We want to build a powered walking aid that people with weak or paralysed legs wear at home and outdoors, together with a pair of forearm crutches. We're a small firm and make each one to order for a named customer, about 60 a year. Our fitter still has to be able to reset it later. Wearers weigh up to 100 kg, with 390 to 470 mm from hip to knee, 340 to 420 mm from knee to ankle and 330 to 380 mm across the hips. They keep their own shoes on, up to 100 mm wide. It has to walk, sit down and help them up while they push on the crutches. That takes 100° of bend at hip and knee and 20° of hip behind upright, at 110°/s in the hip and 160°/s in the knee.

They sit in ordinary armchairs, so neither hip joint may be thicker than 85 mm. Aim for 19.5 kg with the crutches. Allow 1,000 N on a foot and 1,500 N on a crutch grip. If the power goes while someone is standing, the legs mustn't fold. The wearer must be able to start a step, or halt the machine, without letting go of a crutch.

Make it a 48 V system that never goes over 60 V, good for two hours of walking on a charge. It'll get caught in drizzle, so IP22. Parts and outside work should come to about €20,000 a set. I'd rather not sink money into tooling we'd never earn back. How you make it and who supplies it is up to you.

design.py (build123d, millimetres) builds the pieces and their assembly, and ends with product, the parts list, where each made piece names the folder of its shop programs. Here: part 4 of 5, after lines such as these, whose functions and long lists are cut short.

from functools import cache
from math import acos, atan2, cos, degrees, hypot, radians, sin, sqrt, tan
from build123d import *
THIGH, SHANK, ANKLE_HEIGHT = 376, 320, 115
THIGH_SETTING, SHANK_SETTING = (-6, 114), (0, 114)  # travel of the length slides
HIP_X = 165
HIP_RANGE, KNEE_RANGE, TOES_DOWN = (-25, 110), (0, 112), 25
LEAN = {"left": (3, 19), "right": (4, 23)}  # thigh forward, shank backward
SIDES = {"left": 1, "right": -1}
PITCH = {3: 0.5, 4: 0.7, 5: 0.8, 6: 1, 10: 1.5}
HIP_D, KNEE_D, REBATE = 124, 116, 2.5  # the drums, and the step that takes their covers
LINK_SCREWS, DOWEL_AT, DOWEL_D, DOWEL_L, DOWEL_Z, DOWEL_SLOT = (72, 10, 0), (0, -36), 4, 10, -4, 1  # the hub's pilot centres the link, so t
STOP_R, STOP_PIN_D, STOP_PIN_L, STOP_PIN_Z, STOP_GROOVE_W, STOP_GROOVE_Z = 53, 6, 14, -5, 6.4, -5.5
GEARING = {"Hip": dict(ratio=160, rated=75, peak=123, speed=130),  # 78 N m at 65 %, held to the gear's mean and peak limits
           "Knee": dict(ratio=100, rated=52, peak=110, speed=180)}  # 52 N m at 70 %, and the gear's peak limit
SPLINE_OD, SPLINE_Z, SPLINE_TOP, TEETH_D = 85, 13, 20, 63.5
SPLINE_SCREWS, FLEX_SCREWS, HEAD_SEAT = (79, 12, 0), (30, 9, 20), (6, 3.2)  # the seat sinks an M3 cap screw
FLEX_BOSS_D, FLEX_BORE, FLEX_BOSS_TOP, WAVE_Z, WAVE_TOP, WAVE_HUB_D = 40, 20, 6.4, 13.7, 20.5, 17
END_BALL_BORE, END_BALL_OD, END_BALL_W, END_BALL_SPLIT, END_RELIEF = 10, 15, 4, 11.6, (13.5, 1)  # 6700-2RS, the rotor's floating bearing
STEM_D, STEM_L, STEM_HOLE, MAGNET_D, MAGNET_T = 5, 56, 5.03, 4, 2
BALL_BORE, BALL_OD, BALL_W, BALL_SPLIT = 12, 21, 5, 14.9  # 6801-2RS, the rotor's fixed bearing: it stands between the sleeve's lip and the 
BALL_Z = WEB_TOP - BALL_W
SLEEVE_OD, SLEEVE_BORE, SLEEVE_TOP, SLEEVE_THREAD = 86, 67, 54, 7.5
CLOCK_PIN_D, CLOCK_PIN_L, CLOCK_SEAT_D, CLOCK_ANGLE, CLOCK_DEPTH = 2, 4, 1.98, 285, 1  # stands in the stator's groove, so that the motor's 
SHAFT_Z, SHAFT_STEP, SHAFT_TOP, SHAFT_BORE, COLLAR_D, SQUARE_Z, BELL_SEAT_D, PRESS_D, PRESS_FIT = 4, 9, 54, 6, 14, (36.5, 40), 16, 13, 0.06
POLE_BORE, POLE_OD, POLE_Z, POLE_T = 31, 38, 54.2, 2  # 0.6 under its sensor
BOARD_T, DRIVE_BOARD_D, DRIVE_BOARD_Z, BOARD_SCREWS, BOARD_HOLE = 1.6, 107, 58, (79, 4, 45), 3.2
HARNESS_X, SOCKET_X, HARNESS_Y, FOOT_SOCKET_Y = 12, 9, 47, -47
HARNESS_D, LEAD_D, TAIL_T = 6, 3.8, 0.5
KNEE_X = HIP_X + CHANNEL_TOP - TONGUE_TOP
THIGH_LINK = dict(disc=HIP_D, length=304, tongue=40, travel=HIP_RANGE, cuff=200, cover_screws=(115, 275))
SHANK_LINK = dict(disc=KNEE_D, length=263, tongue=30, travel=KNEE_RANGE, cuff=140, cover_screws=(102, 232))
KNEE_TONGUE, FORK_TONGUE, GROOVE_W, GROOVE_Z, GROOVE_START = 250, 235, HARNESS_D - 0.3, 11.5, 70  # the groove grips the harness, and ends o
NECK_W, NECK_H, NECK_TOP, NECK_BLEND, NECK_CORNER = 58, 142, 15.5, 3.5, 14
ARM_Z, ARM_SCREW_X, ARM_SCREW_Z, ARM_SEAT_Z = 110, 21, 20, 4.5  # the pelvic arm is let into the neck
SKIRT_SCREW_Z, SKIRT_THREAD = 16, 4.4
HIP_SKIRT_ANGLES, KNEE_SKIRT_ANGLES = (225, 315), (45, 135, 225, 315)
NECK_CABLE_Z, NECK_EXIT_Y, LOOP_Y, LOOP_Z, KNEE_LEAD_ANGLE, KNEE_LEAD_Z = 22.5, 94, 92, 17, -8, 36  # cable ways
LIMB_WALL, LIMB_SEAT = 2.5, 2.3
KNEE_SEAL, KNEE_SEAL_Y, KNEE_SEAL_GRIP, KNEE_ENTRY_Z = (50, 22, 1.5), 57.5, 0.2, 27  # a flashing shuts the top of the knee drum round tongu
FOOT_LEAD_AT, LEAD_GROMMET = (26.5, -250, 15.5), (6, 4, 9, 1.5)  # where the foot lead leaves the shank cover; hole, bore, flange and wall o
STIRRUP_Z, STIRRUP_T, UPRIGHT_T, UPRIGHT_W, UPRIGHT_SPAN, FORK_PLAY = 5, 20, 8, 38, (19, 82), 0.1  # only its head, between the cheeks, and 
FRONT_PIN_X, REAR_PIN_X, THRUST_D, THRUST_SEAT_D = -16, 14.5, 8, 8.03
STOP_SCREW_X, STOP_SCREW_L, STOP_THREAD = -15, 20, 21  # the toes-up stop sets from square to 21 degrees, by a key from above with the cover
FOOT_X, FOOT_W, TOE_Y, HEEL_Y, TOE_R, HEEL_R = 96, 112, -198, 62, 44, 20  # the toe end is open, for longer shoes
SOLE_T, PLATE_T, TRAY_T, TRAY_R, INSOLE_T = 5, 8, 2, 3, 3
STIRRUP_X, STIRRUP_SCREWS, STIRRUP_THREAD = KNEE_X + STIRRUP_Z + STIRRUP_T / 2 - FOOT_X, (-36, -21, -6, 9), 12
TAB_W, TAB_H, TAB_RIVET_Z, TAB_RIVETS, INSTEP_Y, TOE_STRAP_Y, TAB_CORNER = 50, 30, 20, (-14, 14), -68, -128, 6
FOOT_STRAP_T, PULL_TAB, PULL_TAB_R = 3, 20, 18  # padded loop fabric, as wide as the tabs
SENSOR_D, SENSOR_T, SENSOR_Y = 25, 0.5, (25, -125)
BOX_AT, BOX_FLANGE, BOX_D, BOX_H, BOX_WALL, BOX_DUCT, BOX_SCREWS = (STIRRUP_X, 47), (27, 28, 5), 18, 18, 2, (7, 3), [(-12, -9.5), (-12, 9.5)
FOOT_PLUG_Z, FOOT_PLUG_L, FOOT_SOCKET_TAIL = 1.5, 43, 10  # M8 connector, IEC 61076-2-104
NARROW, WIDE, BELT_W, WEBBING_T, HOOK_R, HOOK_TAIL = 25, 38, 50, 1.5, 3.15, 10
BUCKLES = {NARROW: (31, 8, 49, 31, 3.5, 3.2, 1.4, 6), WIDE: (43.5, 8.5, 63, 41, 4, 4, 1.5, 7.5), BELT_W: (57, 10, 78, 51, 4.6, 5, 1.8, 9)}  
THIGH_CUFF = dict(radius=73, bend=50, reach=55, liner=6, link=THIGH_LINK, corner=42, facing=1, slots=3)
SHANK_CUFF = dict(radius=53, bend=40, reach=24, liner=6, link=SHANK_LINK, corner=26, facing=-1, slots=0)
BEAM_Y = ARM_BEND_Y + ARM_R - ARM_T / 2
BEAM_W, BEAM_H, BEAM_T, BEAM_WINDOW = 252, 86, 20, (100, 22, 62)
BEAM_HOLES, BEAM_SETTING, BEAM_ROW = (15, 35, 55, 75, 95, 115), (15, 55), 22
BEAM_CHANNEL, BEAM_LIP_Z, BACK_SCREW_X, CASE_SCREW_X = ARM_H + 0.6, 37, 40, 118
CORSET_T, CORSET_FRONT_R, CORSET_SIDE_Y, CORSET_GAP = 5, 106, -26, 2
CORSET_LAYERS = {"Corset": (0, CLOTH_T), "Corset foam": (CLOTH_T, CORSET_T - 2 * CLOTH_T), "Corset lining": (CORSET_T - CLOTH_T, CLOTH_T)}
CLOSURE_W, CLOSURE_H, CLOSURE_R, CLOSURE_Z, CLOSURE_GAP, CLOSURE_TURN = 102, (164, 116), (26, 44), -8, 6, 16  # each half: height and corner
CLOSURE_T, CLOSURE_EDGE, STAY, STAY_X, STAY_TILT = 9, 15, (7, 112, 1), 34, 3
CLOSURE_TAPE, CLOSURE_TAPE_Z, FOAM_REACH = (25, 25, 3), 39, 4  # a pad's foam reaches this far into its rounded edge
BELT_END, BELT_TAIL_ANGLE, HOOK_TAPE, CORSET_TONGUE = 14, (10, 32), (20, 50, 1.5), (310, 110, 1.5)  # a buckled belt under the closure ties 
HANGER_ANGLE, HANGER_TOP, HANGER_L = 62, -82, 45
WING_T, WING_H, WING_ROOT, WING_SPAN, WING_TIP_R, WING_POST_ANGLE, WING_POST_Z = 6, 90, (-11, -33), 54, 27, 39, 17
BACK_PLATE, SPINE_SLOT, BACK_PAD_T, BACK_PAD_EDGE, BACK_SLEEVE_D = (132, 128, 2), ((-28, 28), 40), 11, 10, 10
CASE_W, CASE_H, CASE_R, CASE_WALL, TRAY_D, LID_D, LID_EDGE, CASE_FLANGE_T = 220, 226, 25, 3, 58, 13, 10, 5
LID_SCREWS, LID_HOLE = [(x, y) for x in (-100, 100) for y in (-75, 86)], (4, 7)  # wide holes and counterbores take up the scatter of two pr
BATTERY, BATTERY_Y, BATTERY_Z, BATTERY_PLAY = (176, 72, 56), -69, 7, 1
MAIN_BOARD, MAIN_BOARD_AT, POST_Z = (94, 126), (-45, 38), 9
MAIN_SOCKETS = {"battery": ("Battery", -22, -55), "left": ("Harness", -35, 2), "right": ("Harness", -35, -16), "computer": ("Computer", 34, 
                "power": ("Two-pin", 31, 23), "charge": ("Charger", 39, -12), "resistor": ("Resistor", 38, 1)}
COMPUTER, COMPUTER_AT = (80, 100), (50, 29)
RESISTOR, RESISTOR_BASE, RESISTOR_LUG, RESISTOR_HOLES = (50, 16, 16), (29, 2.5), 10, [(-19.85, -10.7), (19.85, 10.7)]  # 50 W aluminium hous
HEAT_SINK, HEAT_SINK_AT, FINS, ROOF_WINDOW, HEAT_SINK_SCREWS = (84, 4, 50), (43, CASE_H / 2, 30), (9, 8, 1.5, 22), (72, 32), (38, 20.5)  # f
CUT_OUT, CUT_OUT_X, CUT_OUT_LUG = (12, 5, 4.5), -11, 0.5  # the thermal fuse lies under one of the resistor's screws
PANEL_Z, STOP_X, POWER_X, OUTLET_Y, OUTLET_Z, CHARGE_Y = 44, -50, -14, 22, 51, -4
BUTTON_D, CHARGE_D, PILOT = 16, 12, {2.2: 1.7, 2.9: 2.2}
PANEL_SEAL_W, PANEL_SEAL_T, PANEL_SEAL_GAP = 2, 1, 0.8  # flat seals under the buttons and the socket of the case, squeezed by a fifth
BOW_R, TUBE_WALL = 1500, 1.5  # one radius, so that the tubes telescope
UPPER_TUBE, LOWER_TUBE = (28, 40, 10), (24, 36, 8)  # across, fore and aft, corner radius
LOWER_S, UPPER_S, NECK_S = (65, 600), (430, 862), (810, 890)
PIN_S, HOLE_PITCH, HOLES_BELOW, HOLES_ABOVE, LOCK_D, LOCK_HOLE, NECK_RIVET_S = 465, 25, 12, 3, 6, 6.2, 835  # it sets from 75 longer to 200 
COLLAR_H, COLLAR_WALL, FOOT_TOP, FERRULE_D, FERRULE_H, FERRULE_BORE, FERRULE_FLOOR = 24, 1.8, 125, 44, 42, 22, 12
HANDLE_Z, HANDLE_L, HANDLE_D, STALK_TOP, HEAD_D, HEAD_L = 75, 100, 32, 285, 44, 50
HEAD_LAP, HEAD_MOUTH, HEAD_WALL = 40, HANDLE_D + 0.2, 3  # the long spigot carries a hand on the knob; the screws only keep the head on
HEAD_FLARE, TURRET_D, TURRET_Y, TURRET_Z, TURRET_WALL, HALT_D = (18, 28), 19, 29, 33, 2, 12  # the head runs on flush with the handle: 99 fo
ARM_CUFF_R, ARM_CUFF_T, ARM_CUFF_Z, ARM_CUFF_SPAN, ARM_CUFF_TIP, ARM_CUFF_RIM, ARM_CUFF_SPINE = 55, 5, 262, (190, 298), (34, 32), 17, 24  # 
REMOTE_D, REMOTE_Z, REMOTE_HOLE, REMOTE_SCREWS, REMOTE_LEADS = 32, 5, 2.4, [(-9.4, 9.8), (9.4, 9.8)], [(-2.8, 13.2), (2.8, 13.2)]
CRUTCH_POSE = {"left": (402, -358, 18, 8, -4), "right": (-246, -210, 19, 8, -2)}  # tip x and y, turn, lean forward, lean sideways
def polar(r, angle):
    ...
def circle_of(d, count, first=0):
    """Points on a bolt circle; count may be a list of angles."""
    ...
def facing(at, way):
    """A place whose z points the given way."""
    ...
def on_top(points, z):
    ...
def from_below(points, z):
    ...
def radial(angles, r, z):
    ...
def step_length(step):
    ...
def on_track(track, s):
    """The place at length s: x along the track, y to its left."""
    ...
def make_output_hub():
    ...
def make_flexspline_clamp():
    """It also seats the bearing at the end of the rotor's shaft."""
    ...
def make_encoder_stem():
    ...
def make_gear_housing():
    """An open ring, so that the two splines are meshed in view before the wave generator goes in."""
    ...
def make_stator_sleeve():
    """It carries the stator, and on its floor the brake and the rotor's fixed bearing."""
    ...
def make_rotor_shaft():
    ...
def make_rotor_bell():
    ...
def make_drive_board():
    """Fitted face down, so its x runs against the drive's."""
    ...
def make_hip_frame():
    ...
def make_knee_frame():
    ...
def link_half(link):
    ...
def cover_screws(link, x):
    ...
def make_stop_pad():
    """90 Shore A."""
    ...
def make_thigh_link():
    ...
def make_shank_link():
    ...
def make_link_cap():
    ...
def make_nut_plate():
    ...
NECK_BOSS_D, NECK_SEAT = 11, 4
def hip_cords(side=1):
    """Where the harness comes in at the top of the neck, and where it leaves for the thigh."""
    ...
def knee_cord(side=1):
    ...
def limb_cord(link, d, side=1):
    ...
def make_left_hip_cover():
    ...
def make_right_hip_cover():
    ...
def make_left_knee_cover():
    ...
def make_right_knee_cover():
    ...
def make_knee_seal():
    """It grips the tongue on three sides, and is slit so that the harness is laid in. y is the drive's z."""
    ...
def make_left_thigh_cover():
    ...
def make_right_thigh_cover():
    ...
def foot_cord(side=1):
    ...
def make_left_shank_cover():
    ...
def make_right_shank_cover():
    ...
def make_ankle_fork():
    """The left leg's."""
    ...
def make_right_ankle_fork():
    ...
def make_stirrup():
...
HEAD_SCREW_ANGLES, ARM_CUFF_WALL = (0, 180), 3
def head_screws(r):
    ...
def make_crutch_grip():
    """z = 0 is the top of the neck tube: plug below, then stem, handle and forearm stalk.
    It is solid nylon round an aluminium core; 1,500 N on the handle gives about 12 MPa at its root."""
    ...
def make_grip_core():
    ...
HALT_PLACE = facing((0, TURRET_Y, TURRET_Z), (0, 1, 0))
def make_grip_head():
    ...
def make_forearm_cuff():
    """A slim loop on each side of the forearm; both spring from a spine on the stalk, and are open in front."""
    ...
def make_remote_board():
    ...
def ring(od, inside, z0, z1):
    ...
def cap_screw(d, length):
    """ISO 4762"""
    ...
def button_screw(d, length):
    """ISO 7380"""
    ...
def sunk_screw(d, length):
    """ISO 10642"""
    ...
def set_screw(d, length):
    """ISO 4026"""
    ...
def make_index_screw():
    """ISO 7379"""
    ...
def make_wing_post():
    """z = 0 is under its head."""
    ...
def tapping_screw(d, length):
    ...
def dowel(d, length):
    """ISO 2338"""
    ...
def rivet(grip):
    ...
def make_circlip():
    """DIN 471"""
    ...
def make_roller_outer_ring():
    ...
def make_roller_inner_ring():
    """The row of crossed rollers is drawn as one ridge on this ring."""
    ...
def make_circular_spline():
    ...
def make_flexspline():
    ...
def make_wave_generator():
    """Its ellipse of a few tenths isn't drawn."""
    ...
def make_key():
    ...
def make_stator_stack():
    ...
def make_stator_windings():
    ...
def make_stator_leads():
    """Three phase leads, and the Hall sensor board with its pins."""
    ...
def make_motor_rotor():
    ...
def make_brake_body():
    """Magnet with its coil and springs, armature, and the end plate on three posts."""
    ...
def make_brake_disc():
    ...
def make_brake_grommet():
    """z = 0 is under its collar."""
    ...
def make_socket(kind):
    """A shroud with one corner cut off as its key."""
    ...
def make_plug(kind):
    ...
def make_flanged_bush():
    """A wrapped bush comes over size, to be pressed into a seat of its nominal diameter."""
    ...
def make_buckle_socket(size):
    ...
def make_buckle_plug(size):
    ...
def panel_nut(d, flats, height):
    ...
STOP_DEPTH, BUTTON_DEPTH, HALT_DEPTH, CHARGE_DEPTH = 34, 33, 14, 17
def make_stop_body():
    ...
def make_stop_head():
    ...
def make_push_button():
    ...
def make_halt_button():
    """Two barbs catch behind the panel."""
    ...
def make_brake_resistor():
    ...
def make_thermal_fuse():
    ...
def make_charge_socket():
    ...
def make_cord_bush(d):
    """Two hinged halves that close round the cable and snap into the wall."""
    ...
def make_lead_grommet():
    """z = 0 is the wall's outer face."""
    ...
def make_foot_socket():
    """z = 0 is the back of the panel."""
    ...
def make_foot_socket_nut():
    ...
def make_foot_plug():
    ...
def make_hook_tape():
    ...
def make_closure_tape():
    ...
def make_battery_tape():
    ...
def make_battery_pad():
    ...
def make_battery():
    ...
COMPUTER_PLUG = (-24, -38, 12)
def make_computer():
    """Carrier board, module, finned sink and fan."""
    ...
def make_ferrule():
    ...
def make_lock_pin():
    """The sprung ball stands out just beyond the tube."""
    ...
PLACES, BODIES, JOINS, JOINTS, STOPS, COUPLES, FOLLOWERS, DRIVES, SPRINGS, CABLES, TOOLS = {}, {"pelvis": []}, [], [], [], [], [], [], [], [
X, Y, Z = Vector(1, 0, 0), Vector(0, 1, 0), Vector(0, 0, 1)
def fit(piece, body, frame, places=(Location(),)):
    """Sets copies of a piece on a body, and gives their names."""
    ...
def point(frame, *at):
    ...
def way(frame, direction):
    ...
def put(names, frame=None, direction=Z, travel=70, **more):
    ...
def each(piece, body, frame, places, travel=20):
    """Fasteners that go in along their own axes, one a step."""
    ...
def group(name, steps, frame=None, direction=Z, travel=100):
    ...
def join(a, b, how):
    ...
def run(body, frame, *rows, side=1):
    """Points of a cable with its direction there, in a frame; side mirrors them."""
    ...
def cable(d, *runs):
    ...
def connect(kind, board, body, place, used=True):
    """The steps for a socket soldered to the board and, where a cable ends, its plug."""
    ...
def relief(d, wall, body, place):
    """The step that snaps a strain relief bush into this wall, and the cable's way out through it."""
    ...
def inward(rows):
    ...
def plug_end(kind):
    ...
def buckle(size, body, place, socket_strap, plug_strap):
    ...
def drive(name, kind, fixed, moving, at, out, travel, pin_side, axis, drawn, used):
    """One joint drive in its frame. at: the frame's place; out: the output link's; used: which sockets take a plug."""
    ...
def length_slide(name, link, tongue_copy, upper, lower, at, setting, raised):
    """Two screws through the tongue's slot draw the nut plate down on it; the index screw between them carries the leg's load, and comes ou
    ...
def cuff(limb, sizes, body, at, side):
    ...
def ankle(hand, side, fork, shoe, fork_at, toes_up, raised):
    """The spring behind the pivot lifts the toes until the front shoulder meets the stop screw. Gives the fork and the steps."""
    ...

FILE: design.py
def foot(hand, side, body, at):
    """The footplate with its sole, tray, sensors and straps, under the stirrup."""
    lying = lambda z, t: [Pos(0, 0, z) if side > 0 else Pos(0, 0, z + t) * OVER]
    top, standing = at * Pos(0, 0, PLATE_T), Rot(90, 0, 0)
    plate, sole = fit("Footplate", body, at, lying(0, PLATE_T)), fit("Sole", body, at, lying(-SOLE_T, SOLE_T))
    tray, insole = fit("Foot tray", body, top), fit("Insole", body, top * Pos(0, 0, TRAY_T))
    box_at = top * Pos(side * BOX_AT[0], BOX_AT[1]) * Rot(0, 0, 90 - 90 * side)
    panel = box_at * Pos(0, 0, BOX_H - BOX_WALL)
    sensors = fit("Force sensor", body, top, on_top([(0, y) for y in SENSOR_Y], TRAY_T))
    box = [put(fit("Sensor box", body, box_at)), put(fit("Foot socket", body, panel), at, -Z, 30), put(fit("Foot socket nut", body, panel), at, Z, 10)]
    join(sole + tray, plate, "glue")
    join(insole + sensors, tray, "glue")
    steps = [put(plate), put(sole, at, -Z, 15), put(tray, at, Z, 20), put(sensors, at, Z, 50), *group(f"{hand} sensor box", box, at, Z, 20),
             put(fit("Button screw M3x12", body, box_at, on_top(BOX_SCREWS, BOX_FLANGE[2])), at, Z, 20), put(insole, at, Z, 60)]
    for name, (y, *_) in ARCHES.items():
        inner, outer = (top * Pos(0, y) * Rot(0, 0, 90 + 90 * k) * standing for k in (side, -side))
        pad, strap, track = fit(f"{name} pad", body, inner), fit(f"{name} strap", body, outer), arch_track(name, False)
        tape = fit("Hook tape", body, inner * on_track(track, sum(map(step_length, track[2][:3])) + CROWN / 2) * Pos(0, -FOOT_STRAP_T / 2) * Rot(90, 0, 0))
        join(pad + strap, tape, "sew")  # the strap only hooks on to the tape, and the wearer pulls it off
        steps += [put(copy, at, Z, 60) for copy in (pad, tape, strap)]
        for half, k in ((pad, -side), (strap, side)):
            for step in each("Strap rivet", body, top, [facing((k * (STRAP_X + FOOT_STRAP_T / 2), y + dy, TAB_RIVET_Z), (k, 0, 0)) for dy in TAB_RIVETS]):
                join(half + tray, step["put"], "stake")
                steps.append(step)
    return [*group(f"{hand} foot", steps, at, -Z - 0.3 * side * X, 60), put(fit("Button screw M6x18", body, at, from_below([(side * STIRRUP_X, y) for y in STIRRUP_SCREWS], 0)), at, -Z, 25),
            put(fit("Foot plug", body, panel * Pos(0, 0, FOOT_PLUG_Z)), at, Z, 10)]


def drop(thigh, shank):
    return THIGH * cos(radians(thigh)) + SHANK * cos(radians(shank))


HIP_Z = ANKLE_HEIGHT + drop(*LEAN["left"])
PELVIS = Pos(0, 0, HIP_Z + ARM_Z)
OVER = Rot(0, 180, 0)  # a left-hand piece turned over for the right


def heel_lift(hand):
    """The tilt at which the sole's tip touches the floor."""
    return degrees(acos(ANKLE_HEIGHT / hypot(ANKLE_HEIGHT, TOE_Y)) - acos((HIP_Z - drop(*LEAN[hand])) / hypot(ANKLE_HEIGHT, TOE_Y)))


def leg(hand, outlet):
    """Gives the steps that build the bare leg, and those that cover it; outlet is the harness's way out of the case."""
    side, (forward, back), tilt = SIDES[hand], LEAN[hand], heel_lift(hand)
    thigh, slider, shank, fork, shoe = (f"{hand} {link}" for link in ("thigh", "thigh slide", "shank", "shank slide", "foot"))
    hip_at = Plane(origin=(side * HIP_X, 0, HIP_Z), x_dir=Y * side, z_dir=X * side).location
    thigh_at = hip_at * Rot(0, 0, -side * forward)
    knee_at = thigh_at * Pos(0, -THIGH, KNEE_X - HIP_X)
    shank_at = knee_at * Rot(0, 0, side * (forward + back))
    fork_at = shank_at * Pos(0, -SHANK)
    foot_at = Pos(side * FOOT_X, *point(fork_at, 0, 0, 0)[1:]) * Rot(tilt, 0, 0) * Pos(0, 0, SOLE_T - ANKLE_HEIGHT)
    raised = {f"{hand} hip": 75}  # the lengths are set, and the toes go down, with the foot off the floor

    _, steps = drive(f"{hand} hip", "Hip", "pelvis", thigh, hip_at, thigh_at, HIP_RANGE, side, [-1, 0, 0], forward, (True, True, False))
    later = len(JOINTS)
    knee_frame, knee_steps = drive(f"{hand} knee", "Knee", slider, shank, knee_at, shank_at, KNEE_RANGE, -side, [1, 0, 0], forward + back, (side > 0, side < 0, True))
    steps += group(f"{hand} knee", knee_steps, thigh_at, -Y, 200) + length_slide(f"{hand} thigh length", THIGH_LINK, knee_frame, thigh, slider, thigh_at, THIGH_SETTING, raised)
    JOINTS.insert(later, JOINTS.pop())

    later = len(JOINTS)
    fork_copy, ankle_steps = ankle(hand, side, fork, shoe, fork_at, back - tilt, raised)
    steps += group(f"{hand} ankle", ankle_steps, shank_at, -Y, 190) + length_slide(f"{hand} shank length", SHANK_LINK, fork_copy, shank, fork, shank_at, SHANK_SETTING, raised)
    JOINTS.insert(later, JOINTS.pop())
    steps += foot(hand, side, shoe, foot_at)

    hip_cover, knee_cover = fit(f"{hand.title()} hip cover", "pelvis", hip_at), fit(f"{hand.title()} knee cover", slider, knee_at)
    (top_bush, top), (rear_bush, rear) = (relief(HARNESS_D, hip_cover, "pelvis", hip_at * place) for place in hip_cords(side))
    knee_bush, knee_out = relief(LEAD_D, knee_cover, slider, knee_at * knee_cord(side))
    seal = fit("Knee seal", slider, knee_at * Pos(0, KNEE_SEAL_Y + KNEE_SEAL[2] * (side > 0)) * Rot(0, 0, 90 - 90 * side) * Rot(90, 0, 0))
    join(seal, knee_cover, "glue")
    covers = [put(hip_cover, hip_at), top_bush, rear_bush, *each("Button screw M3x12", "pelvis", hip_at, [Pos(0, ARM_Z, NECK_TOP + NECK_SEAT)], 45),
              *each("Button screw M3x6", "pelvis", hip_at, radial(HIP_SKIRT_ANGLES, HIP_D / 2, SKIRT_SCREW_Z), 10),
              *group(f"{hand} knee cover", [put(knee_cover), put(seal, knee_at, Y, 10)], knee_at, Z, 70), knee_bush, *each("Button screw M3x6", slider, knee_at, radial(KNEE_SKIRT_ANGLES, KNEE_D / 2, SKIRT_SCREW_Z), 10)]
    entries = {}
    for limb, link, sizes, d, body, at in (("Thigh", THIGH_LINK, THIGH_CUFF, HARNESS_D, thigh, thigh_at), ("Shank", SHANK_LINK, SHANK_CUFF, LEAD_D, shank, shank_at)):
        cover = fit(f"{hand.title()} {limb.lower()} cover", body, at)
        bush, entries[limb] = relief(d, cover, body, at * limb_cord(link, d, side))
        covers += [put(cover, at), bush, *each("Button screw M3x8", body, at, cover_screws(link, link_half(link) + LIMB_SEAT)), *cuff(limb, sizes, body, at, side)]
    grommet_at, wall = shank_at * foot_cord(side), LEAD_GROMMET[3]
    covers.append(put(fit("Lead grommet", shank, grommet_at), grommet_at, Z, 10))

    # harness from the case to the hip, with slack for the widest setting
    plug = DRIVE_BOARD_Z - plug_end("Harness")
    rise = HARNESS_Y + plug - NECK_CABLE_Z
    x, y = shifted([MAIN_SOCKETS[hand][1:]], MAIN_BOARD_AT)[0]
    inside = [((x, y, POST_Z + BOARD_T + plug_end("Harness")), Z)] + ([((x + 21, y, OUTLET_Z), X)] if side < 0 else [])
    cable(HARNESS_D, run("pelvis", CASE, *inside), outlet, run("pelvis", hip_at, ((150, 152, 12), (-0.9, 0.35, 0.3)), ((24, 188, NECK_CABLE_Z), -X), side=side), inward(top),
          run("pelvis", hip_at, ((-HARNESS_X, rise, NECK_CABLE_Z), -Y), ((-SOCKET_X, HARNESS_Y, plug), Z), side=side))
    # hip to knee: the loop behind the hip wraps round the drum at full flexion, and the coil under the thigh cover rolls out with the slide
    groove, coil = GROOVE_Z + HARNESS_D / 2 + 0.5, LOOP_Z + 2
    cable(HARNESS_D, run("pelvis", hip_at, ((SOCKET_X, HARNESS_Y, plug), -Z), ((1, rise + 5, NECK_CABLE_Z), (-0.15, 1, 0)), side=side), rear, run("pelvis", hip_at, ((144, 42, 21), (0.35, -1, 0)), side=side),
          run(thigh, thigh_at, ((144, -42, 19), (-0.35, -1, 0)), side=side), inward(entries["Thigh"]),
          run(thigh, thigh_at, ((-4, -LOOP_Y, coil), -X), ((-22, -110, coil), -Y), ((-22, -202, coil), -Y), ((0, -224, coil), X), ((22, -202, coil), Y), ((22, -136, coil), Y), ((4, -118, coil - 2), -X),
              ((-HARNESS_X, -138, 14.5), -Y), ((-HARNESS_X, -188, groove + KNEE_X - HIP_X), -Y), side=side),
          run(slider, knee_at, ((-HARNESS_X, GROOVE_START + 34, groove), -Y), ((-HARNESS_X, KNEE_SEAL_Y + KNEE_SEAL[2] / 2, KNEE_ENTRY_Z), (0, -1, 0.3)), ((-SOCKET_X, HARNESS_Y, plug), Z), side=side))
    # knee to foot, likewise; the sensors' flat tails run under the insole
    (x, y), panel = BOX_AT, PLATE_T + BOX_H - BOX_WALL
    cable(LEAD_D, run(slider, knee_at, ((0, FOOT_SOCKET_Y, DRIVE_BOARD_Z - plug_end("Signal")), -Z), ((12, FOOT_SOCKET_Y + 2, KNEE_LEAD_Z - 3), (1, 0.25, 0)),
                      ((*polar(45.4, -45), KNEE_LEAD_Z - 1), (0.6, 0.8, 0)), ((*polar(41.5, KNEE_LEAD_ANGLE - 13), KNEE_LEAD_Z), (0.3, 1, 0)), side=side), knee_out,
          run(slider, knee_at, ((130, -28, 31), (0.7, -0.7, -0.15)), side=side), run(shank, shank_at, ((92, -104, 21), (-1, -0.1, -0.15)), side=side), inward(entries["Shank"]),
          run(shank, shank_at, ((6, -LOOP_Y - 12, coil + 1), -Y), ((14, -178, coil + 1), -Y), ((0, -192, coil + 2), -X), ((-14, -178, coil), Y), ((-14, -119, coil - 3), Y), ((-2, -107, 14), X), ((10, -119, 14), -Y),
              ((11, FOOT_LEAD_AT[1] + 12.5, FOOT_LEAD_AT[2]), -Y), side=side), run(shank, grommet_at, ((0, 0, -2 * wall), Z), ((0, 0, wall), Z)),
          run(shank, shank_at, ((54, -286, FOOT_LEAD_AT[2]), -Y), side=side), run(shoe, foot_at, ((x, y, panel + FOOT_PLUG_Z + FOOT_PLUG_L), -Z), side=side))
    tail = PLATE_T + TRAY_T + TAIL_T / 2
    for pin, end in ((y + 1.2, ((SENSOR_D / 2, SENSOR_Y[0], tail), -X)), (y - 1.2, ((0, SENSOR_Y[1] + SENSOR_D / 2, tail), -Y))):
        cable(TAIL_T, run(shoe, foot_at, ((x - 1.2, pin, panel - FOOT_SOCKET_TAIL), -Z), ((x - 5, pin, tail), -X), ((FOOT_W / 2, pin, tail), -X), end, side=side))
    return hip_at, steps, covers


BEAM = PELVIS * Plane(origin=(0, BEAM_Y, 0), x_dir=-X, z_dir=Y).location
CASE = BEAM * Pos(0, 0, BEAM_T)


def panel_part(names, nut, body, place, seal=None):
    under, seat = ([put(fit(seal, body, place), place, Z, 10)], place * Pos(0, 0, PANEL_SEAL_GAP)) if seal else ([], place)
    return [*under, put([copy for name in names for copy in fit(name, body, seat)], place, Z, 45), put(fit(nut, body, place), place, -Z, 36)]


def rear_case():
    """Gives its steps, and each harness's way out."""
    board_at, computer_at = CASE * Pos(*MAIN_BOARD_AT, POST_Z), CASE * Pos(*COMPUTER_AT, POST_Z)
    tray, board = fit("Case tray", "pelvis", CASE), fit("Main board", "pelvis", board_at)
    inserts = fit("Insert", "pelvis", CASE, on_top(LID_SCREWS, TRAY_D))
    sink_at = CASE * Pos(HEAT_SINK_AT)
    resistor_at, roof_inserts = sink_at * RESISTOR_PLACE, fit("Insert", "pelvis", sink_at, heat_sink_screws(0))
    bare, fuse_at = (sink_at * place for place in resistor_screws(RESISTOR_BASE[1]))
    fins = fit("Heat sink", "pelvis", sink_at)
    join(fins, tray, "glue")  # a closed bead of silicone sealant round the roof's window
    sink = [put(fins), put(fit("Brake resistor", "pelvis", resistor_at), resistor_at, Z, 20), put(fit("Thermal fuse", "pelvis", fuse_at), resistor_at, Z, 20),
            put(fit("Button screw M3x8", "pelvis", Location(), [bare, fuse_at * Pos(0, 0, CUT_OUT_LUG)]), resistor_at, Z, 25)]
    join(inserts + roof_inserts, tray, "press")  # knurled, and melted in with a hot tip
    sockets = [connect(kind, board, "pelvis", board_at * Pos(x, y, BOARD_T)) for kind, x, y in MAIN_SOCKETS.values()]
    stop_at, power_at = (CASE * place for place in case_buttons())
    pack_at = CASE * Pos(0, BATTERY_Y, BATTERY_Z)
    battery, tape, pad = fit("Battery", "pelvis", pack_at), fit("Battery tape", "pelvis", pack_at), fit("Battery pad", "pelvis", pack_at * Pos(0, 0, BATTERY[2]))
    gasket = fit("Case gasket", "pelvis", CASE * Pos(0, 0, TRAY_D))
    join(tape + pad, battery, "glue")
    join(gasket, tray, "glue")
    outlets = {hand: relief(HARNESS_D, tray, "pelvis", CASE * case_cord(-side)) for hand, side in SIDES.items()}
    steps = [put(tray, CASE), put(inserts, CASE, Z, 10), put(fit("Button screw M5x20", "pelvis", CASE, on_top(both_ways([CASE_SCREW_X], BEAM_LIP_Z), CASE_FLANGE_T)), CASE, Z, 80),
             put(roof_inserts, CASE, Y, 10), *group("brake resistor", sink, CASE, Y, 25), put(fit("Button screw M3x8", "pelvis", sink_at, heat_sink_screws(HEAT_SINK[1])), CASE, Y, 35),
             *panel_part(["Charge socket"], "Socket nut", "pelvis", CASE * CHARGE_PLACE, "Socket seal"),
             *group("main board", [put(board), *[pair[0] for pair in sockets]], CASE, Z, 70), put(fit("Computer", "pelvis", computer_at), CASE),
             put(fit("Tapping screw 2.9", "pelvis", CASE, on_top(CASE_POSTS, POST_Z + BOARD_T)), CASE),
             *panel_part(["Stop button", "Stop button head"], "Button nut", "pelvis", stop_at, "Button seal"), *panel_part(["Power button"], "Button nut", "pelvis", power_at, "Button seal"),
             *group("battery", [put(battery), put(tape, in_place="wound"), put(pad, CASE)], CASE, Z, 70), *[pair[1] for pair in sockets], *[bush for bush, _ in outlets.values()],
             put(gasket, CASE, Z, 20), put(fit("Case lid", "pelvis", CASE), CASE, Z, 20), put(fit("Button screw M3x8", "pelvis", CASE, on_top(LID_SCREWS, TRAY_D + 4)), CASE, Z, 25)]
    end = lambda name: (*shifted([MAIN_SOCKETS[name][1:]], MAIN_BOARD_AT)[0], POST_Z + BOARD_T + plug_end(MAIN_SOCKETS[name][0]))
    pack = BATTERY_Y + BATTERY[1] / 2
    cable(5, run("pelvis", CASE, ((end("battery")[0], pack, end("battery")[2] + 16), Y), (end("battery"), -Z)))
    cable(3, run("pelvis", CASE, ((CASE_W / 2 + PANEL_SEAL_GAP - CHARGE_DEPTH, CHARGE_Y, PANEL_Z), -X), ((12, end("charge")[1] - 4, PANEL_Z), (-1, 0.3, 0)), (end("charge"), -Z)))
    # the chopper's current runs through the thermal fuse and the brake resistor in series
    lugs = [run("pelvis", resistor_at, ((k * (RESISTOR[0] / 2 + RESISTOR_LUG - 1), 0, RESISTOR[2] / 2 + 1.2), Z)) for k in (-1, 1)]
    fuse = [run("pelvis", fuse_at, ((CUT_OUT_X + k * CUT_OUT[0] / 3, 0, CUT_OUT[2]), Z)) for k in (-1, 1)]
    cable(1.8, lugs[1], run("pelvis", resistor_at, ((23, 6, 21), (-1, 0.5, 0))), inward(fuse[1]))
    for k, start in ((-1, lugs[0]), (1, fuse[0])):
        plug = Vector(end("resistor")) + 1.5 * k * X
        cable(1.8, start, run("pelvis", CASE, (tuple(plug + Vector(6 + 2 * k, 14, 12)), (-0.6, -1, 0)), (tuple(plug), -Z)))
    cable(3, run("pelvis", CASE, ((STOP_X, CASE_H / 2 + PANEL_SEAL_GAP - STOP_DEPTH, PANEL_Z), -Y), (end("stop"), -Z)))
    cable(3, run("pelvis", CASE, ((POWER_X, CASE_H / 2 + PANEL_SEAL_GAP - BUTTON_DEPTH, PANEL_Z), -Y), (end("power"), -Z)))
    inlet = (*shifted([COMPUTER_PLUG[:2]], COMPUTER_AT)[0], POST_Z + COMPUTER_PLUG[2])
    cable(4, run("pelvis", CASE, (end("computer"), Z), (((end("computer")[0] + inlet[0]) / 2, (end("computer")[1] + inlet[1]) / 2, PANEL_Z), (1, -0.2, 0)), (inlet, -Z)))
    return steps, {hand: rows for hand, (_, rows) in outlets.items()}

def closure_half(name, wrap, frame):
    """A padded half lies over the buckle, and hooks on to the corset above and below the belt."""
    seat = frame * Pos(CORSET_FLAT, CORSET_SIDE_Y) * Rot(0, 0, CLOSURE_TURN) * Pos(0, -CLOSURE_SEAT_R) * Rot(90, 0, 0)
    at = seat * Pos(-CLOSURE_TAPE_X, 0)
    on = at * Pos(0, 0, WEBBING_T)
    tapes = fit("Closure tape", "pelvis", seat, on_top([(0, k * CLOSURE_TAPE_Z - SIDES[name] * CLOSURE_Z) for k in (-1, 1)], -CLOSURE_TAPE[2]))
    backing, foam, cloth = fit("Closure backing", "pelvis", at), fit("Closure foam", "pelvis", on), fit("Corset closure", "pelvis", on)
    stay = fit("Corset stay", "pelvis", on * Pos(STAY_X, 0, CLOSURE_T) * Rot(0, 0, -SIDES[name] * STAY_TILT))
    for a, b, how in ((tapes, wrap, "sew"), (tapes + cloth, backing, "sew"), (foam, backing, "glue"), (stay, cloth, "sew")):
        join(a, b, how)
    return [put(tapes, at, Z, 10), *group(f"{name} closure", [put(backing), *[put(copy, at, Z, 15) for copy in (foam, cloth, stay)]], at, Z, 30)]


def corset():
    wrap, padding, lining = (fit(layer, "pelvis", PELVIS) for layer in CORSET_LAYERS)
    tongue = fit("Corset tongue", "pelvis", PELVIS * Pos(0, 0, CLOSURE_Z))
    back = PELVIS * Pos(0, BEAM_Y - CORSET_T) * Rot(90, 0, 0)
    plate, seat = fit("Back plate", "pelvis", back), fit("Seat strap", "pelvis", PELVIS * Plane.YZ.location)
    foam, pad = (fit(piece, "pelvis", back * Pos(0, 0, BACK_PLATE[2])) for piece in ("Back foam", "Back pad"))
    join(wrap + lining, padding, "glue")
    join(seat, wrap, "sew")
    join(pad, foam, "glue")
    join(foam, plate, "glue")  # it hangs on hook tape that is stuck to the plate
    screws, belts, halves = both_ways([BACK_SCREW_X], BEAM_LIP_Z), [], []
    on_corset = Pos(-HOOK_TAPE[0] / 2 - 2 * CORSET_GAP, CORSET_Y + CORSET_T / 2) * Rot(-90, 0, 0)
    steps = [*group("corset", [put(wrap), put(padding, PELVIS, Z, 230), put(lining, PELVIS, Z, 230)], PELVIS, Z, 260), put(seat, PELVIS, -Z, 50),
             put(fit("Back sleeve", "pelvis", back, on_top(screws, -CORSET_T)), back, Z, 10), put(plate, back),
             put(fit("Button screw M5x20", "pelvis", back, on_top(screws, BACK_PLATE[2])), back, Z, 30), put(foam, back), put(pad, back)]
    for hand, side in SIDES.items():
        turned = Location() if side > 0 else OVER
        wing_at = PELVIS * turned
        belt_at = wing_at * OVER
        belt, tape = fit("Adjusting belt" if side > 0 else "Waist belt", "pelvis", belt_at), fit("Hook tape", "pelvis", belt_at * on_corset)
        join(lining + tongue, tape, "sew")  # the tongue only hooks on to the tape, and the wearer pulls it off
        belts.insert(0, belt)
        halves += closure_half(hand, wrap, PELVIS * Pos(0, 0, CLOSURE_Z) * turned)
        steps += [put(belt, in_place="threaded"), put(tape, PELVIS, Y, 10),
                  *each("Wing post", "pelvis", wing_at, [place * OVER for place in wing_posts(-CORSET_T)]), *each("Button screw M4x8", "pelvis", wing_at, wing_posts(WEBBING_T + WING_T))]
        s = round_corset(HANGER_ANGLE)
        at = PELVIS * on_track(CORSET_TRACK, s if side > 0 else CORSET_L - s) * Pos(0, -(CORSET_T + WEBBING_T) / 2, HANGER_TOP) * Rot(0, 90, 0)
        hanger, strap = fit("Hanger", "pelvis", at), fit("Leg strap", "pelvis", at)
        join(hanger, wrap, "sew")
        join(strap, seat, "sew")
        steps += [put(hanger, at, -Y), put(buckle(NARROW, "pelvis", at * buckle_on(HANGER_TRACK, NARROW), hanger, strap), at, -Y), put(strap, in_place="threaded")]
    _, _, length, socket, *_ = BUCKLES[BELT_W]
    ends = buckle(BELT_W, "pelvis", PELVIS * Pos(socket - length / 2, CORSET_SIDE_Y - BELT_R - BUCKLE_LIFT) * Rot(90, 0, 0), *belts)
    return steps + [put(tongue, PELVIS, Y, 30), put(ends, PELVIS, -Y), *halves]


def crutch(hand):
    x, y, turn, forward, sideways = CRUTCH_POSE[hand]
    lift = (FERRULE_D / 2 - 3) * sin(radians(hypot(forward - degrees(LOWER_S[0] / BOW_R), sideways)))
    at, body = Pos(x, y, lift) * Rot(0, 0, turn) * Rot(forward, sideways, 0), "pelvis"
    slid = lambda names, length: {"put": names, "turn": {"at": point(at, 0, BOW_R, 0), "axis": way(at, -X), "angle": degrees(length / BOW_R)}, "from": way(at, Z * length), "travel": 0.1}
    upper, lower, neck = (fit(name, body, at * bow(span[0])) for name, span in (("Crutch upper tube", UPPER_S), ("Crutch lower tube", LOWER_S), ("Crutch neck", NECK_S)))
    collars = [fit("Crutch collar", body, at * place) for place in (bow(UPPER_S[0]), bow(UPPER_S[1]) * OVER)]
    top = at * bow(NECK_S[1])
    end = top * HANDLE_END
    shoe, ferrule, grip, board = fit("Crutch foot", body, at), fit("Ferrule", body, at * FERRULE_PLACE), fit("Crutch grip", body, top), fit("Remote board", body, end * Pos(0, 0, REMOTE_Z))
    pin_at = at * across([bow(PIN_S)], UPPER_TUBE[0])[0]
    pin, peg, arm_cuff, core = fit("Lock pin", body, pin_at), fit("Crutch peg", body, at * FERRULE_PLACE), fit("Forearm cuff", body, top), fit("Grip core", body, top)
    neck_rivet, = each("Neck rivet", body, at, across([bow(NECK_RIVET_S)], UPPER_TUBE[0]), 40)
    cuff_rivet, = each("Cuff rivet", body, top, across([Pos(0, 0, ARM_CUFF_Z)], STALK[0] + 2 * ARM_CUFF_WALL), 40)
    join(upper + neck, neck_rivet["put"], "stake")
    join(arm_cuff + grip, cuff_rivet["put"], "stake")
    for a, b, how in ((collars[0] + collars[1], upper, "glue"), (shoe, lower, "glue"), (peg, shoe, "glue"), (ferrule, peg, "press"), (grip, neck, "glue"), (core, grip, "glue")):
        join(a, b, how)
    join(upper + lower, pin, "snap")
    head, halt, inserts = fit("Grip head", body, end), fit("Halt button", body, end * HALT_PLACE), each("Insert", body, end, head_screws(HANDLE_D / 2), 10)
    join(halt, head, "snap")
    join([step["put"][0] for step in inserts], grip, "press")  # knurled, and melted in with a hot tip
    cable(1.2, run(body, end, ((0, 0, HEAD_L - BUTTON_DEPTH), (0, 1, -0.3)), ((*REMOTE_LEADS[0], REMOTE_Z + BOARD_T), -Z)))
    cable(1.2, run(body, end, ((0, TURRET_Y - HALT_DEPTH, TURRET_Z), (0, -0.3, -1)), ((*REMOTE_LEADS[1], REMOTE_Z + BOARD_T), -Z)))
    steps = [put(upper), put(collars[0], at * bow(UPPER_S[0]), -Z, 15), put(collars[1], at * bow(UPPER_S[1]), Z, 15), slid(lower, -190), put(pin, pin_at, Z, 40),
             {"group": f"{hand} crutch foot", "steps": [put(shoe), put(peg, at * FERRULE_PLACE, Z, 120)]}, slid([f"@{hand} crutch foot"], -60), put(ferrule, at * FERRULE_PLACE, -Z, 35),
             slid(neck, 70), {"group": f"{hand} grip", "steps": [put(grip), put(core, top, -Z, 180)]}, slid([f"@{hand} grip"], 100), neck_rivet, put(arm_cuff, top), cuff_rivet,
             *inserts, put(board, end, Z, 15), put(fit("Tapping screw 2.2", body, end, on_top(REMOTE_SCREWS, REMOTE_Z + BOARD_T)), end, Z, 15),
             *group(f"{hand} grip head", [put(head), *panel_part(["Grip button"], "Button nut", body, end * Pos(0, 0, HEAD_L)), put(halt, end * HALT_PLACE, Z, 20)], end, Z, HEAD_LAP + 20),
             *each("Sunk screw M3x8", body, end, head_screws(HEAD_MOUTH / 2 + HEAD_WALL))]
    return group(f"{hand} crutch", steps, Location(), Z, 50)


def lay_out():
    order = [put(fit("Rear beam", "pelvis", BEAM))]
    case, outlets = rear_case()
    for hand, side in SIDES.items():
        at = PELVIS if side > 0 else PELVIS * OVER
        hip_at, steps, covers = leg(hand, outlets[hand])
        steps += [put(fit("Pelvic arm", "pelvis", at), hip_at, -Z, 30), put(fit("Waist wing", "pelvis", at), hip_at, -Z, 30), put(fit("Sunk screw M6x25", "pelvis", at, arm_sinks() + wing_screws()), hip_at, -Z, 30)]
        order += group(f"{hand} leg", steps + covers, PELVIS, -Y, 200) + [put(fit("Sunk screw M6x20", "pelvis", at, beam_places(BEAM_SETTING, BEAM_Y + BEAM_T)), PELVIS, Y, 25)]
    order += case + corset()
    worn = len(BODIES["pelvis"])
    order += [step for hand in SIDES for step in crutch(hand)]
    return order, BODIES["pelvis"][worn:]


def copies(piece, shape):
    return [place * shape for place in PLACES[piece]]


def made(folder, material, finish, **more):
    return {"folder": folder, "material": material, "finish": finish, **more}


def unit(name, material, finish, grams, **more):
    return {"bought": name, "material": material, "finish": finish, "grams": grams, **more}


def thread(male, d, pitch, z0, z1, points=((0, 0),)):
    return [{"male": male, "d": d, "pitch": pitch, "from": [x, y, z0], "to": [x, y, z1]} for x, y in points]


def stride(hip, knee, other_hip, other_knee, lead, seconds=0.7):
    """One moment of the gait, in degrees of flexion, with this leg in swing."""
    move = {}
    for hand, (at_hip, at_knee) in zip((lead, *set(SIDES) - {lead}), ((hip, knee), (other_hip, other_knee))):
        move |= {f"{hand} hip": at_hip - LEAN[hand][0], f"{hand} knee": at_knee - sum(LEAN[hand]), f"{hand} ankle": min(max(LEAN[hand][1] - (at_knee - at_hip), 0), 36)}
    return {"move": move, "seconds": seconds}


if __name__ == "__main__":
    ORDER, CRUTCHES = lay_out()
    assembly = Compound(children=[
        *copies("Hip frame", make_hip_frame()),  # Hip frame
        *copies("Knee frame", make_knee_frame()),  # Knee frame
        *copies("Thigh link", make_thigh_link()),  # Thigh link
        *copies("Shank link", make_shank_link()),  # Shank link
        *copies("Link cap", make_link_cap()),  # Link cap
        *copies("Nut plate", make_nut_plate()),  # Nut plate
        *copies("Stop pad", make_stop_pad()),  # Stop pad
        *copies("Output hub", make_output_hub()),  # Output hub
        *copies("Flexspline clamp", make_flexspline_clamp()),  # Flexspline clamp
        *copies("Encoder stem", make_encoder_stem()),  # Encoder stem
        *copies("Gear housing", make_gear_housing()),  # Gear housing
        *copies("Stator sleeve", make_stator_sleeve()),  # Stator sleeve
        *copies("Rotor shaft", make_rotor_shaft()),  # Rotor shaft
        *copies("Rotor bell", make_rotor_bell()),  # Rotor bell
        *copies("Drive board", make_drive_board()),  # Drive board
        *copies("Left hip cover", make_left_hip_cover()),  # Left hip cover
        *copies("Right hip cover", make_right_hip_cover()),  # Right hip cover
        *copies("Left thigh cover", make_left_thigh_cover()),  # Left thigh cover
        *copies("Right thigh cover", make_right_thigh_cover()),  # Right thigh cover
        *copies("Left knee cover", make_left_knee_cover()),  # Left knee cover
        *copies("Right knee cover", make_right_knee_cover()),  # Right knee cover
        *copies("Knee seal", make_knee_seal()),  # Knee seal
        *copies("Left shank cover", make_left_shank_cover()),  # Left shank cover
        *copies("Right shank cover", make_right_shank_cover()),  # Right shank cover
        *copies("Ankle fork", make_ankle_fork()),  # Ankle fork
        *copies("Right ankle fork", make_right_ankle_fork()),  # Right ankle fork
        *copies("Stirrup", make_stirrup()),  # Stirrup
        *copies("Ankle pin", make_ankle_pin()),  # Ankle pin
        *copies("Ankle spring", make_ankle_spring()),  # Ankle spring
        *copies("Ankle plunger", make_ankle_plunger()),  # Ankle plunger
        *copies("Footplate", make_footplate()),  # Footplate
        *copies("Foot tray", make_foot_tray()),  # Foot tray
        *copies("Sole", make_sole()),  # Sole
        *copies("Insole", make_insole()),  # Insole
        *copies("Sensor box", make_sensor_box()),  # Sensor box
        *copies("Instep strap", make_instep_strap()),  # Instep strap
        *copies("Instep pad", make_instep_pad()),  # Instep pad
        *copies("Toe strap", make_toe_strap()),  # Toe strap
        *copies("Toe pad", make_toe_pad()),  # Toe pad
        *copies("Hanger", make_hanger()),  # Hanger
        *copies("Leg strap", make_leg_strap()),  # Leg strap
        *copies("Seat strap", make_seat_strap()),  # Seat strap
        *copies("Waist belt", make_waist_belt()),  # Waist belt
        *copies("Adjusting belt", make_adjusting_belt()),  # Adjusting belt
        *copies("Thigh strap", make_thigh_strap()),  # Thigh strap
        *copies("Shank strap", make_shank_strap()),  # Shank strap
        *copies("Thigh foam", make_thigh_foam()),  # Thigh foam
        *copies("Thigh liner", make_thigh_liner()),  # Thigh liner
        *copies("Shank foam", make_shank_foam()),  # Shank foam
        *copies("Shank liner", make_shank_liner()),  # Shank liner
        *copies("Corset", make_corset()),  # Corset
        *copies("Corset foam", make_corset_foam()),  # Corset foam
        *copies("Corset lining", make_corset_lining()),  # Corset lining
        *copies("Corset closure", make_corset_closure()),  # Corset closure
        *copies("Closure foam", make_closure_foam()),  # Closure foam
        *copies("Closure backing", make_closure_backing()),  # Closure backing
        *copies("Corset tongue", make_corset_tongue()),  # Corset tongue
        *copies("Back pad", make_back_pad()),  # Back pad
        *copies("Back foam", make_back_foam()),  # Back foam
        *copies("Thigh cuff", make_thigh_cuff()),  # Thigh cuff
        *copies("Shank cuff", make_shank_cuff()),  # Shank cuff
        *copies("Thigh spacer", make_thigh_spacer()),  # Thigh spacer
        *copies("Shank spacer", make_shank_spacer()),  # Shank spacer
        *copies("Pelvic arm", make_pelvic_arm()),  # Pelvic arm
        *copies("Rear beam", make_rear_beam()),  # Rear beam
        *copies("Waist wing", make_waist_wing()),  # Waist wing
        *copies("Corset stay", make_corset_stay()),  # Corset stay
        *copies("Back plate", make_back_plate()),  # Back plate
        *copies("Case tray", make_case_tray()),  # Case tray
        *copies("Case lid", make_case_lid()),  # Case lid
        *copies("Case gasket", make_case_gasket()),  # Case gasket
        *copies("Heat sink", make_heat_sink()),  # Heat sink
        *copies("Main board", make_main_board()),  # Main board
        *copies("Crutch lower tube", make_crutch_lower_tube()),  # Crutch lower tube
        *copies("Crutch upper tube", make_crutch_upper_tube()),  # Crutch upper tube
        *copies("Crutch neck", make_crutch_neck()),  # Crutch neck
        *copies("Crutch collar", make_crutch_collar()),  # Crutch collar
        *copies("Crutch foot", make_crutch_foot()),  # Crutch foot
        *copies("Crutch peg", make_crutch_peg()),  # Crutch peg
        *copies("Crutch grip", make_crutch_grip()),  # Crutch grip
        *copies("Grip core", make_grip_core()),  # Grip core
        *copies("Grip head", make_grip_head()),  # Grip head
        *copies("Forearm cuff", make_forearm_cuff()),  # Forearm cuff
        *copies("Remote board", make_remote_board()),  # Remote board
        *copies("Roller bearing outer ring", make_roller_outer_ring()),  # Roller bearing outer ring
        *copies("Roller bearing inner ring", make_roller_inner_ring()),  # Roller bearing inner ring
        *copies("Hip circular spline", make_circular_spline()),  # Hip circular spline
        *copies("Hip flexspline", make_flexspline()),  # Hip flexspline
        *copies("Hip wave generator", make_wave_generator()),  # Hip wave generator
        *copies("Knee circular spline", make_circular_spline()),  # Knee circular spline
        *copies("Knee flexspline", make_flexspline()),  # Knee flexspline
        *copies("Knee wave generator", make_wave_generator()),  # Knee wave generator
        *copies("Stator stack", make_stator_stack()),  # Stator stack
        *copies("Stator windings", make_stator_windings()),  # Stator windings
        *copies("Stator leads", make_stator_leads()),  # Stator leads
        *copies("Motor rotor", make_motor_rotor()),  # Motor rotor
        *copies("Brake body", make_brake_body()),  # Brake body
        *copies("Brake disc", make_brake_disc()),  # Brake disc
        *copies("Brake grommet", make_brake_grommet()),  # Brake grommet
        *copies("Ball bearing outer ring", ring(BALL_OD, BALL_SPLIT, 0, BALL_W)),  # Ball bearing outer ring
        *copies("Ball bearing inner ring", ring(BALL_SPLIT, BALL_BORE, 0, BALL_W)),  # Ball bearing inner ring
        *copies("End bearing outer ring", ring(END_BALL_OD, END_BALL_SPLIT, 0, END_BALL_W)),  # End bearing outer ring
        *copies("End bearing inner ring", ring(END_BALL_SPLIT, END_BALL_BORE, 0, END_BALL_W)),  # End bearing inner ring
        *copies("Shaft shim", ring(COLLAR_D, BALL_BORE + 0.1, WAVE_TOP, BALL_Z)),  # Shaft shim
        *copies("Shaft circlip", make_circlip()),  # Shaft circlip
        *copies("Key", make_key()),  # Key
        *copies("Pole ring", ring(POLE_OD, POLE_BORE, POLE_Z, POLE_Z + POLE_T)),  # Pole ring
        *copies("Encoder magnet", ring(MAGNET_D, 0, 0, MAGNET_T)),  # Encoder magnet
        *copies("Board spacer", ring(6, BOARD_HOLE, 0, DRIVE_BOARD_Z - SLEEVE_TOP)),  # Board spacer
        *copies("Stop pin", dowel(STOP_PIN_D, STOP_PIN_L)),  # Stop pin
        *copies("Dowel", dowel(DOWEL_D, DOWEL_L)),  # Dowel
        *copies("Stator pin", dowel(CLOCK_PIN_D, CLOCK_PIN_L)),  # Stator pin
        *copies("Ankle stop screw", set_screw(10, STOP_SCREW_L)),  # Ankle stop screw
        *copies("Thrust pin", dowel(THRUST_D, STIRRUP_T)),  # Thrust pin
        *copies("Index screw", make_index_screw()),  # Index screw
        *copies("Ankle bush", make_flanged_bush()),  # Ankle bush
        *copies("Force sensor", ring(SENSOR_D, 0, 0, SENSOR_T)),  # Force sensor
        *copies("Battery socket", make_socket("Battery")),  # Battery socket
        *copies("Battery plug", make_plug("Battery")),  # Battery plug
        *copies("Harness socket", make_socket("Harness")),  # Harness socket
        *copies("Harness plug", make_plug("Harness")),  # Harness plug
        *copies("Signal socket", make_socket("Signal")),  # Signal socket
        *copies("Signal plug", make_plug("Signal")),  # Signal plug
        *copies("Two-pin socket", make_socket("Two-pin")),  # Two-pin socket
        *copies("Two-pin plug", make_plug("Two-pin")),  # Two-pin plug
        *copies("Computer socket", make_socket("Computer")),  # Computer socket
        *copies("Computer plug", make_plug("Computer")),  # Computer plug
        *copies("Charger socket", make_socket("Charger")),  # Charger socket
        *copies("Charger plug", make_plug("Charger")),  # Charger plug
        *copies("Resistor socket", make_socket("Resistor")),  # Resistor socket
        *copies("Resistor plug", make_plug("Resistor")),  # Resistor plug
        *copies("Buckle socket 25", make_buckle_socket(NARROW)),  # Buckle socket 25
        *copies("Buckle plug 25", make_buckle_plug(NARROW)),  # Buckle plug 25
        *copies("Buckle socket 38", make_buckle_socket(WIDE)),  # Buckle socket 38
        *copies("Buckle plug 38", make_buckle_plug(WIDE)),  # Buckle plug 38
        *copies("Buckle socket 50", make_buckle_socket(BELT_W)),  # Buckle socket 50
        *copies("Buckle plug 50", make_buckle_plug(BELT_W)),  # Buckle plug 50
        *copies("Closure tape", make_closure_tape()),  # Closure tape
        *copies("Hook tape", make_hook_tape()),  # Hook tape
        *copies("Battery", make_battery()),  # Battery
        *copies("Computer", make_computer()),  # Computer
        *copies("Brake resistor", make_brake_resistor()),  # Brake resistor
        *copies("Thermal fuse", make_thermal_fuse()),  # Thermal fuse
        *copies("Stop button", make_stop_body()),  # Stop button
        *copies("Stop button head", make_stop_head()),  # Stop button head
        *copies("Power button", make_push_button()),  # Power button
        *copies("Grip button", make_push_button()),  # Grip button
        *copies("Halt button", make_halt_button()),  # Halt button
        *copies("Button nut", panel_nut(BUTTON_D, 18, 3)),  # Button nut
        *copies("Harness bush", make_cord_bush(HARNESS_D)),  # Harness bush
        *copies("Lead bush", make_cord_bush(LEAD_D)),  # Lead bush
        *copies("Lead grommet", make_lead_grommet()),  # Lead grommet
        *copies("Foot socket", make_foot_socket()),  # Foot socket
        *copies("Foot socket nut", make_foot_socket_nut()),  # Foot socket nut
        *copies("Foot plug", make_foot_plug()),  # Foot plug
        *copies("Battery tape", make_battery_tape()),  # Battery tape
        *copies("Battery pad", make_battery_pad()),  # Battery pad
        *copies("Back sleeve", ring(BACK_SLEEVE_D, 5.3, 0, CORSET_T)),  # Back sleeve
        *copies("Charge socket", make_charge_socket()),  # Charge socket
        *copies("Socket nut", panel_nut(CHARGE_D, 14, 2)),  # Socket nut
        *copies("Button seal", ring(BUTTON_D + 2 * PANEL_SEAL_W, BUTTON_D, 0, PANEL_SEAL_T)),  # Button seal
        *copies("Socket seal", ring(CHARGE_D + 2 * PANEL_SEAL_W, CHARGE_D, 0, PANEL_SEAL_T)),  # Socket seal
        *copies("Insert", ring(4, 3, -5, 0)),  # Insert
        *copies("Ferrule", make_ferrule()),  # Ferrule
        *copies("Lock pin", make_lock_pin()),  # Lock pin
        *copies("Screw M3x8", cap_screw(3, 8)),  # Screw M3x8
        *copies("Screw M3x30", cap_screw(3, 30)),  # Screw M3x30
        *copies("Screw M5x12", cap_screw(5, 12)),  # Screw M5x12
        *copies("Button screw M3x6", button_screw(3, 6)),  # Button screw M3x6
        *copies("Button screw M3x8", button_screw(3, 8)),  # Button screw M3x8
        *copies("Button screw M3x12", button_screw(3, 12)),  # Button screw M3x12
        *copies("Button screw M4x8", button_screw(4, 8)),  # Button screw M4x8
        *copies("Button screw M4x12", button_screw(4, 12)),  # Button screw M4x12
        *copies("Button screw M5x20", button_screw(5, 20)),  # Button screw M5x20
        *copies("Button screw M6x18", button_screw(6, 18)),  # Button screw M6x18
        *copies("Sunk screw M3x8", sunk_screw(3, 8)),  # Sunk screw M3x8
        *copies("Sunk screw M6x20", sunk_screw(6, 20)),  # Sunk screw M6x20
        *copies("Sunk screw M6x25", sunk_screw(6, 25)),  # Sunk screw M6x25
        *copies("Tapping screw 2.9", tapping_screw(2.9, 8)),  # Tapping screw 2.9
        *copies("Tapping screw 2.2", tapping_screw(2.2, 6.5)),  # Tapping screw 2.2
        *copies("Strap rivet", rivet(TRAY_T + FOOT_STRAP_T)),  # Strap rivet
        *copies("Wing post", make_wing_post()),  # Wing post
        *copies("Neck rivet", rivet(UPPER_TUBE[0])),  # Neck rivet
        *copies("Cuff rivet", rivet(STALK[0] + 2 * ARM_CUFF_WALL)),  # Cuff rivet
    ])

    BLUE, BLUE_METAL, CRUTCH_BLUE, BLACK, CLOTH = "#1f74a0 paint", "#1d6c98 paint", "#3aa0c8 paint", "black plastic", "black fabric"
    ROLLER_BEARING = "slim crossed roller bearing 80 x 96 x 8, sealed on both sides, 6.4 kN, static 11.3 kN"
    END_BEARING = "deep groove ball bearing 6700-2RS, 10 x 15 x 4"
    HIP_GEAR, KNEE_GEAR = (f"strain wave reducer, flat cup component set 25, {gear['ratio']} to 1, 75 N m mean load, {gear['peak']} N m peak" for gear in GEARING.values())
    SPLINE_THREADS = thread(False, 3, PITCH[3], SPLINE_Z, SPLINE_TOP, circle_of(*SPLINE_SCREWS))
    MOTOR = "frameless torque motor 70 x 10 with key groove and solder pins, bore 40, 48 V winding, 0.75 N m, Hall sensors"
    BRAKE = "slim spring-applied holding brake 48 x 14, 0.6 N m, disc for a square of 19, coil 12 V 7 W"
    BELT_BUCKLE = "heavy-duty side-release buckle 50 mm, acetal, black, breaks at 1.5 kN"
    STOP_BUTTON = "emergency stop button, one-piece body 16 mm, 30 mm head, twist release, 2 NC 3 A"
    product = {
        "name": "Lower-limb walking exoskeleton",
        "yearly": 60,
        "pieces": {
            "Hip frame": made("hip_frame", "aluminium 7075-T6", BLUE_METAL),
            "Knee frame": made("knee_frame", "aluminium 7075-T6", BLUE_METAL),
            "Thigh link": made("thigh_link", "aluminium 7075-T6", BLUE_METAL),
            "Shank link": made("shank_link", "aluminium 7075-T6", BLUE_METAL),
            "Link cap": made("link_cap", "PET", BLUE_METAL),
            "Nut plate": made("nut_plate", "stainless steel 304", "stainless steel"),
            "Stop pad": made("stop_pad", "rubber NBR", "black rubber"),
            "Output hub": made("output_hub", "aluminium 7075-T6", "aluminium"),
            "Flexspline clamp": made("flexspline_clamp", "steel C45", "blackened steel"),
            "Encoder stem": made("encoder_stem", "brass C360", "brass"),
            "Gear housing": made("gear_housing", "aluminium 7075-T6", "aluminium"),
            "Stator sleeve": made("stator_sleeve", "aluminium 6061-T6", "aluminium"),
            "Rotor shaft": made("rotor_shaft", "alloy steel 42CrMo4", "steel"),
            "Rotor bell": made("rotor_bell", "aluminium 7075-T6", "aluminium"),
            "Drive board": made("drive_board", "FR4", "green"),
            "Left hip cover": made("left_hip_cover", "PA12", BLUE),
            "Right hip cover": made("right_hip_cover", "PA12", BLUE),
            "Left thigh cover": made("left_thigh_cover", "PA12", BLUE),
            "Right thigh cover": made("right_thigh_cover", "PA12", BLUE),
            "Left knee cover": made("left_knee_cover", "PA12", BLUE),
            "Right knee cover": made("right_knee_cover", "PA12", BLUE),
            "Knee seal": made("knee_seal", "rubber EPDM", "black rubber"),
            "Left shank cover": made("left_shank_cover", "PA12", BLUE),
            "Right shank cover": made("right_shank_cover", "PA12", BLUE),
            "Ankle fork": made("ankle_fork", "aluminium 7075-T6", BLUE_METAL),
            "Right ankle fork": made("right_ankle_fork", "aluminium 7075-T6", BLUE_METAL),
            "Stirrup": made("stirrup", "aluminium 7075-T6", "aluminium"),
            "Ankle pin": made("ankle_pin", "stainless steel 303", "stainless steel"),
            "Ankle spring": made("ankle_spring", "spring steel", "steel"),
            "Ankle plunger": made("ankle_plunger", "stainless steel 420", "stainless steel"),
            "Footplate": made("footplate", "aluminium 7075-T6", "black anodised aluminium"),
            "Foot tray": made("foot_tray", "aluminium 5052-H32", "black anodised aluminium"),
            "Sole": made("sole", "rubber NR", "black rubber"),
            "Insole": made("insole", "foam", "dark grey foam"),
            "Sensor box": made("sensor_box", "PA12", BLACK),
            "Instep strap": made("instep_strap", "fabric", CLOTH),
            "Instep pad": made("instep_pad", "fabric", CLOTH),
            "Toe strap": made("toe_strap", "fabric", CLOTH),
            "Toe pad": made("toe_pad", "fabric", CLOTH),
            "Hanger": made("hanger", "fabric", CLOTH),
            "Leg strap": made("leg_strap", "fabric", CLOTH),
            "Seat strap": made("seat_strap", "fabric", CLOTH),
            "Waist belt": made("waist_belt", "fabric", CLOTH),
            "Adjusting belt": made("adjusting_belt", "fabric", CLOTH),
            "Thigh strap": made("thigh_strap", "fabric", CLOTH),
            "Shank strap": made("shank_strap", "fabric", CLOTH),
            "Thigh foam": made("thigh_foam", "foam", "black foam"),
            "Thigh liner": made("thigh_liner", "fabric", CLOTH),
            "Shank foam": made("shank_foam", "foam", "black foam"),
            "Shank liner": made("shank_liner", "fabric", CLOTH),
            "Corset": made("corset", "fabric", CLOTH),
            "Corset foam": made("corset_foam", "foam", "black foam"),
            "Corset lining": made("corset_lining", "fabric", CLOTH),
            "Corset closure": made("corset_closure", "fabric", CLOTH),
            "Closure foam": made("closure_foam", "foam", "black foam"),
            "Closure backing": made("closure_backing", "fabric", CLOTH),
            "Corset tongue": made("corset_tongue", "fabric", CLOTH),
            "Back pad": made("back_pad", "fabric", CLOTH),
            "Back foam": made("back_foam", "foam", "black foam"),
            "Thigh cuff": made("thigh_cuff", "aluminium 6061-T6", "black paint"),
            "Shank cuff": made("shank_cuff", "aluminium 6061-T6", "black paint"),
            "Thigh spacer": made("thigh_spacer", "aluminium 5052-H32", "aluminium"),
            "Shank spacer": made("shank_spacer", "aluminium 5052-H32", "aluminium"),
            "Pelvic arm": made("pelvic_arm", "aluminium 6061-T6", BLUE_METAL),
            "Rear beam": made("rear_beam", "aluminium 6061-T6", BLUE_METAL),
            "Waist wing": made("waist_wing", "PA12", BLUE),
            "Corset stay": made("corset_stay", "PET", "light grey plastic"),
            "Back plate": made("back_plate", "aluminium 5052-H32", "aluminium"),

            "Case tray": made("case_tray", "PA12", BLUE),
            "Case lid": made("case_lid", "PA12", BLUE),
            "Case gasket": made("case_gasket", "foam", "black foam"),
            "Heat sink": made("heat_sink", "aluminium 6063-T6", "black anodised aluminium"),
            "Main board": made("main_board", "FR4", "green"),
            "Crutch lower tube": made("crutch_lower_tube", "aluminium 6061-T6", "#c9d3d8 paint"),
            "Crutch upper tube": made("crutch_upper_tube", "aluminium 6061-T6", CRUTCH_BLUE),
            "Crutch neck": made("crutch_neck", "aluminium 6061-T6", CRUTCH_BLUE),
            "Crutch collar": made("crutch_collar", "PA12", BLACK),
            "Crutch foot": made("crutch_foot", "PA12", BLACK),
            "Crutch peg": made("crutch_peg", "aluminium 6061-T6", "aluminium"),
            "Crutch grip": made("crutch_grip", "PA12", BLACK),
            "Grip core": made("grip_core", "aluminium 6061-T6", "aluminium"),
            "Grip head": made("grip_head", "PA12", BLACK),
            "Forearm cuff": made("forearm_cuff", "PA12", BLACK),
            "Remote board": made("remote_board", "FR4", "green"),
            "Roller bearing outer ring": unit(ROLLER_BEARING, "bearing steel", "ground steel", 58),
            "Roller bearing inner ring": unit(ROLLER_BEARING, "bearing steel", "ground steel", 52),
            "Hip circular spline": unit(HIP_GEAR, "cast iron", "grey steel", 115, threads=SPLINE_THREADS),
            "Hip flexspline": unit(HIP_GEAR, "alloy steel", "bright steel", 45),
            "Hip wave generator": unit(HIP_GEAR, "bearing steel", "bright steel", 100),
            "Knee circular spline": unit(KNEE_GEAR, "cast iron", "grey steel", 115, threads=SPLINE_THREADS),
            "Knee flexspline": unit(KNEE_GEAR, "alloy steel", "bright steel", 45),
            "Knee wave generator": unit(KNEE_GEAR, "bearing steel", "bright steel", 100),
            "Stator stack": unit(MOTOR, "laminated silicon steel, with the copper in its slots", "steel", 112),
            "Stator windings": unit(MOTOR, "copper, potted", "copper", 80),
            "Stator leads": unit(MOTOR, "copper wire in ptfe, glass-epoxy board", "green", 2.9),
            "Motor rotor": unit(MOTOR, "steel ring with neodymium magnets", "nickel", 71.6),
            "Brake body": unit(BRAKE, "soft iron with copper coil", "zinc steel", 117),
            "Brake disc": unit(BRAKE, "resin-bonded friction material", "brown", 3),
            "Brake grommet": unit("slit push-in grommet, hole 6, cable 2, silicone", "silicone", "black rubber", 0.1),
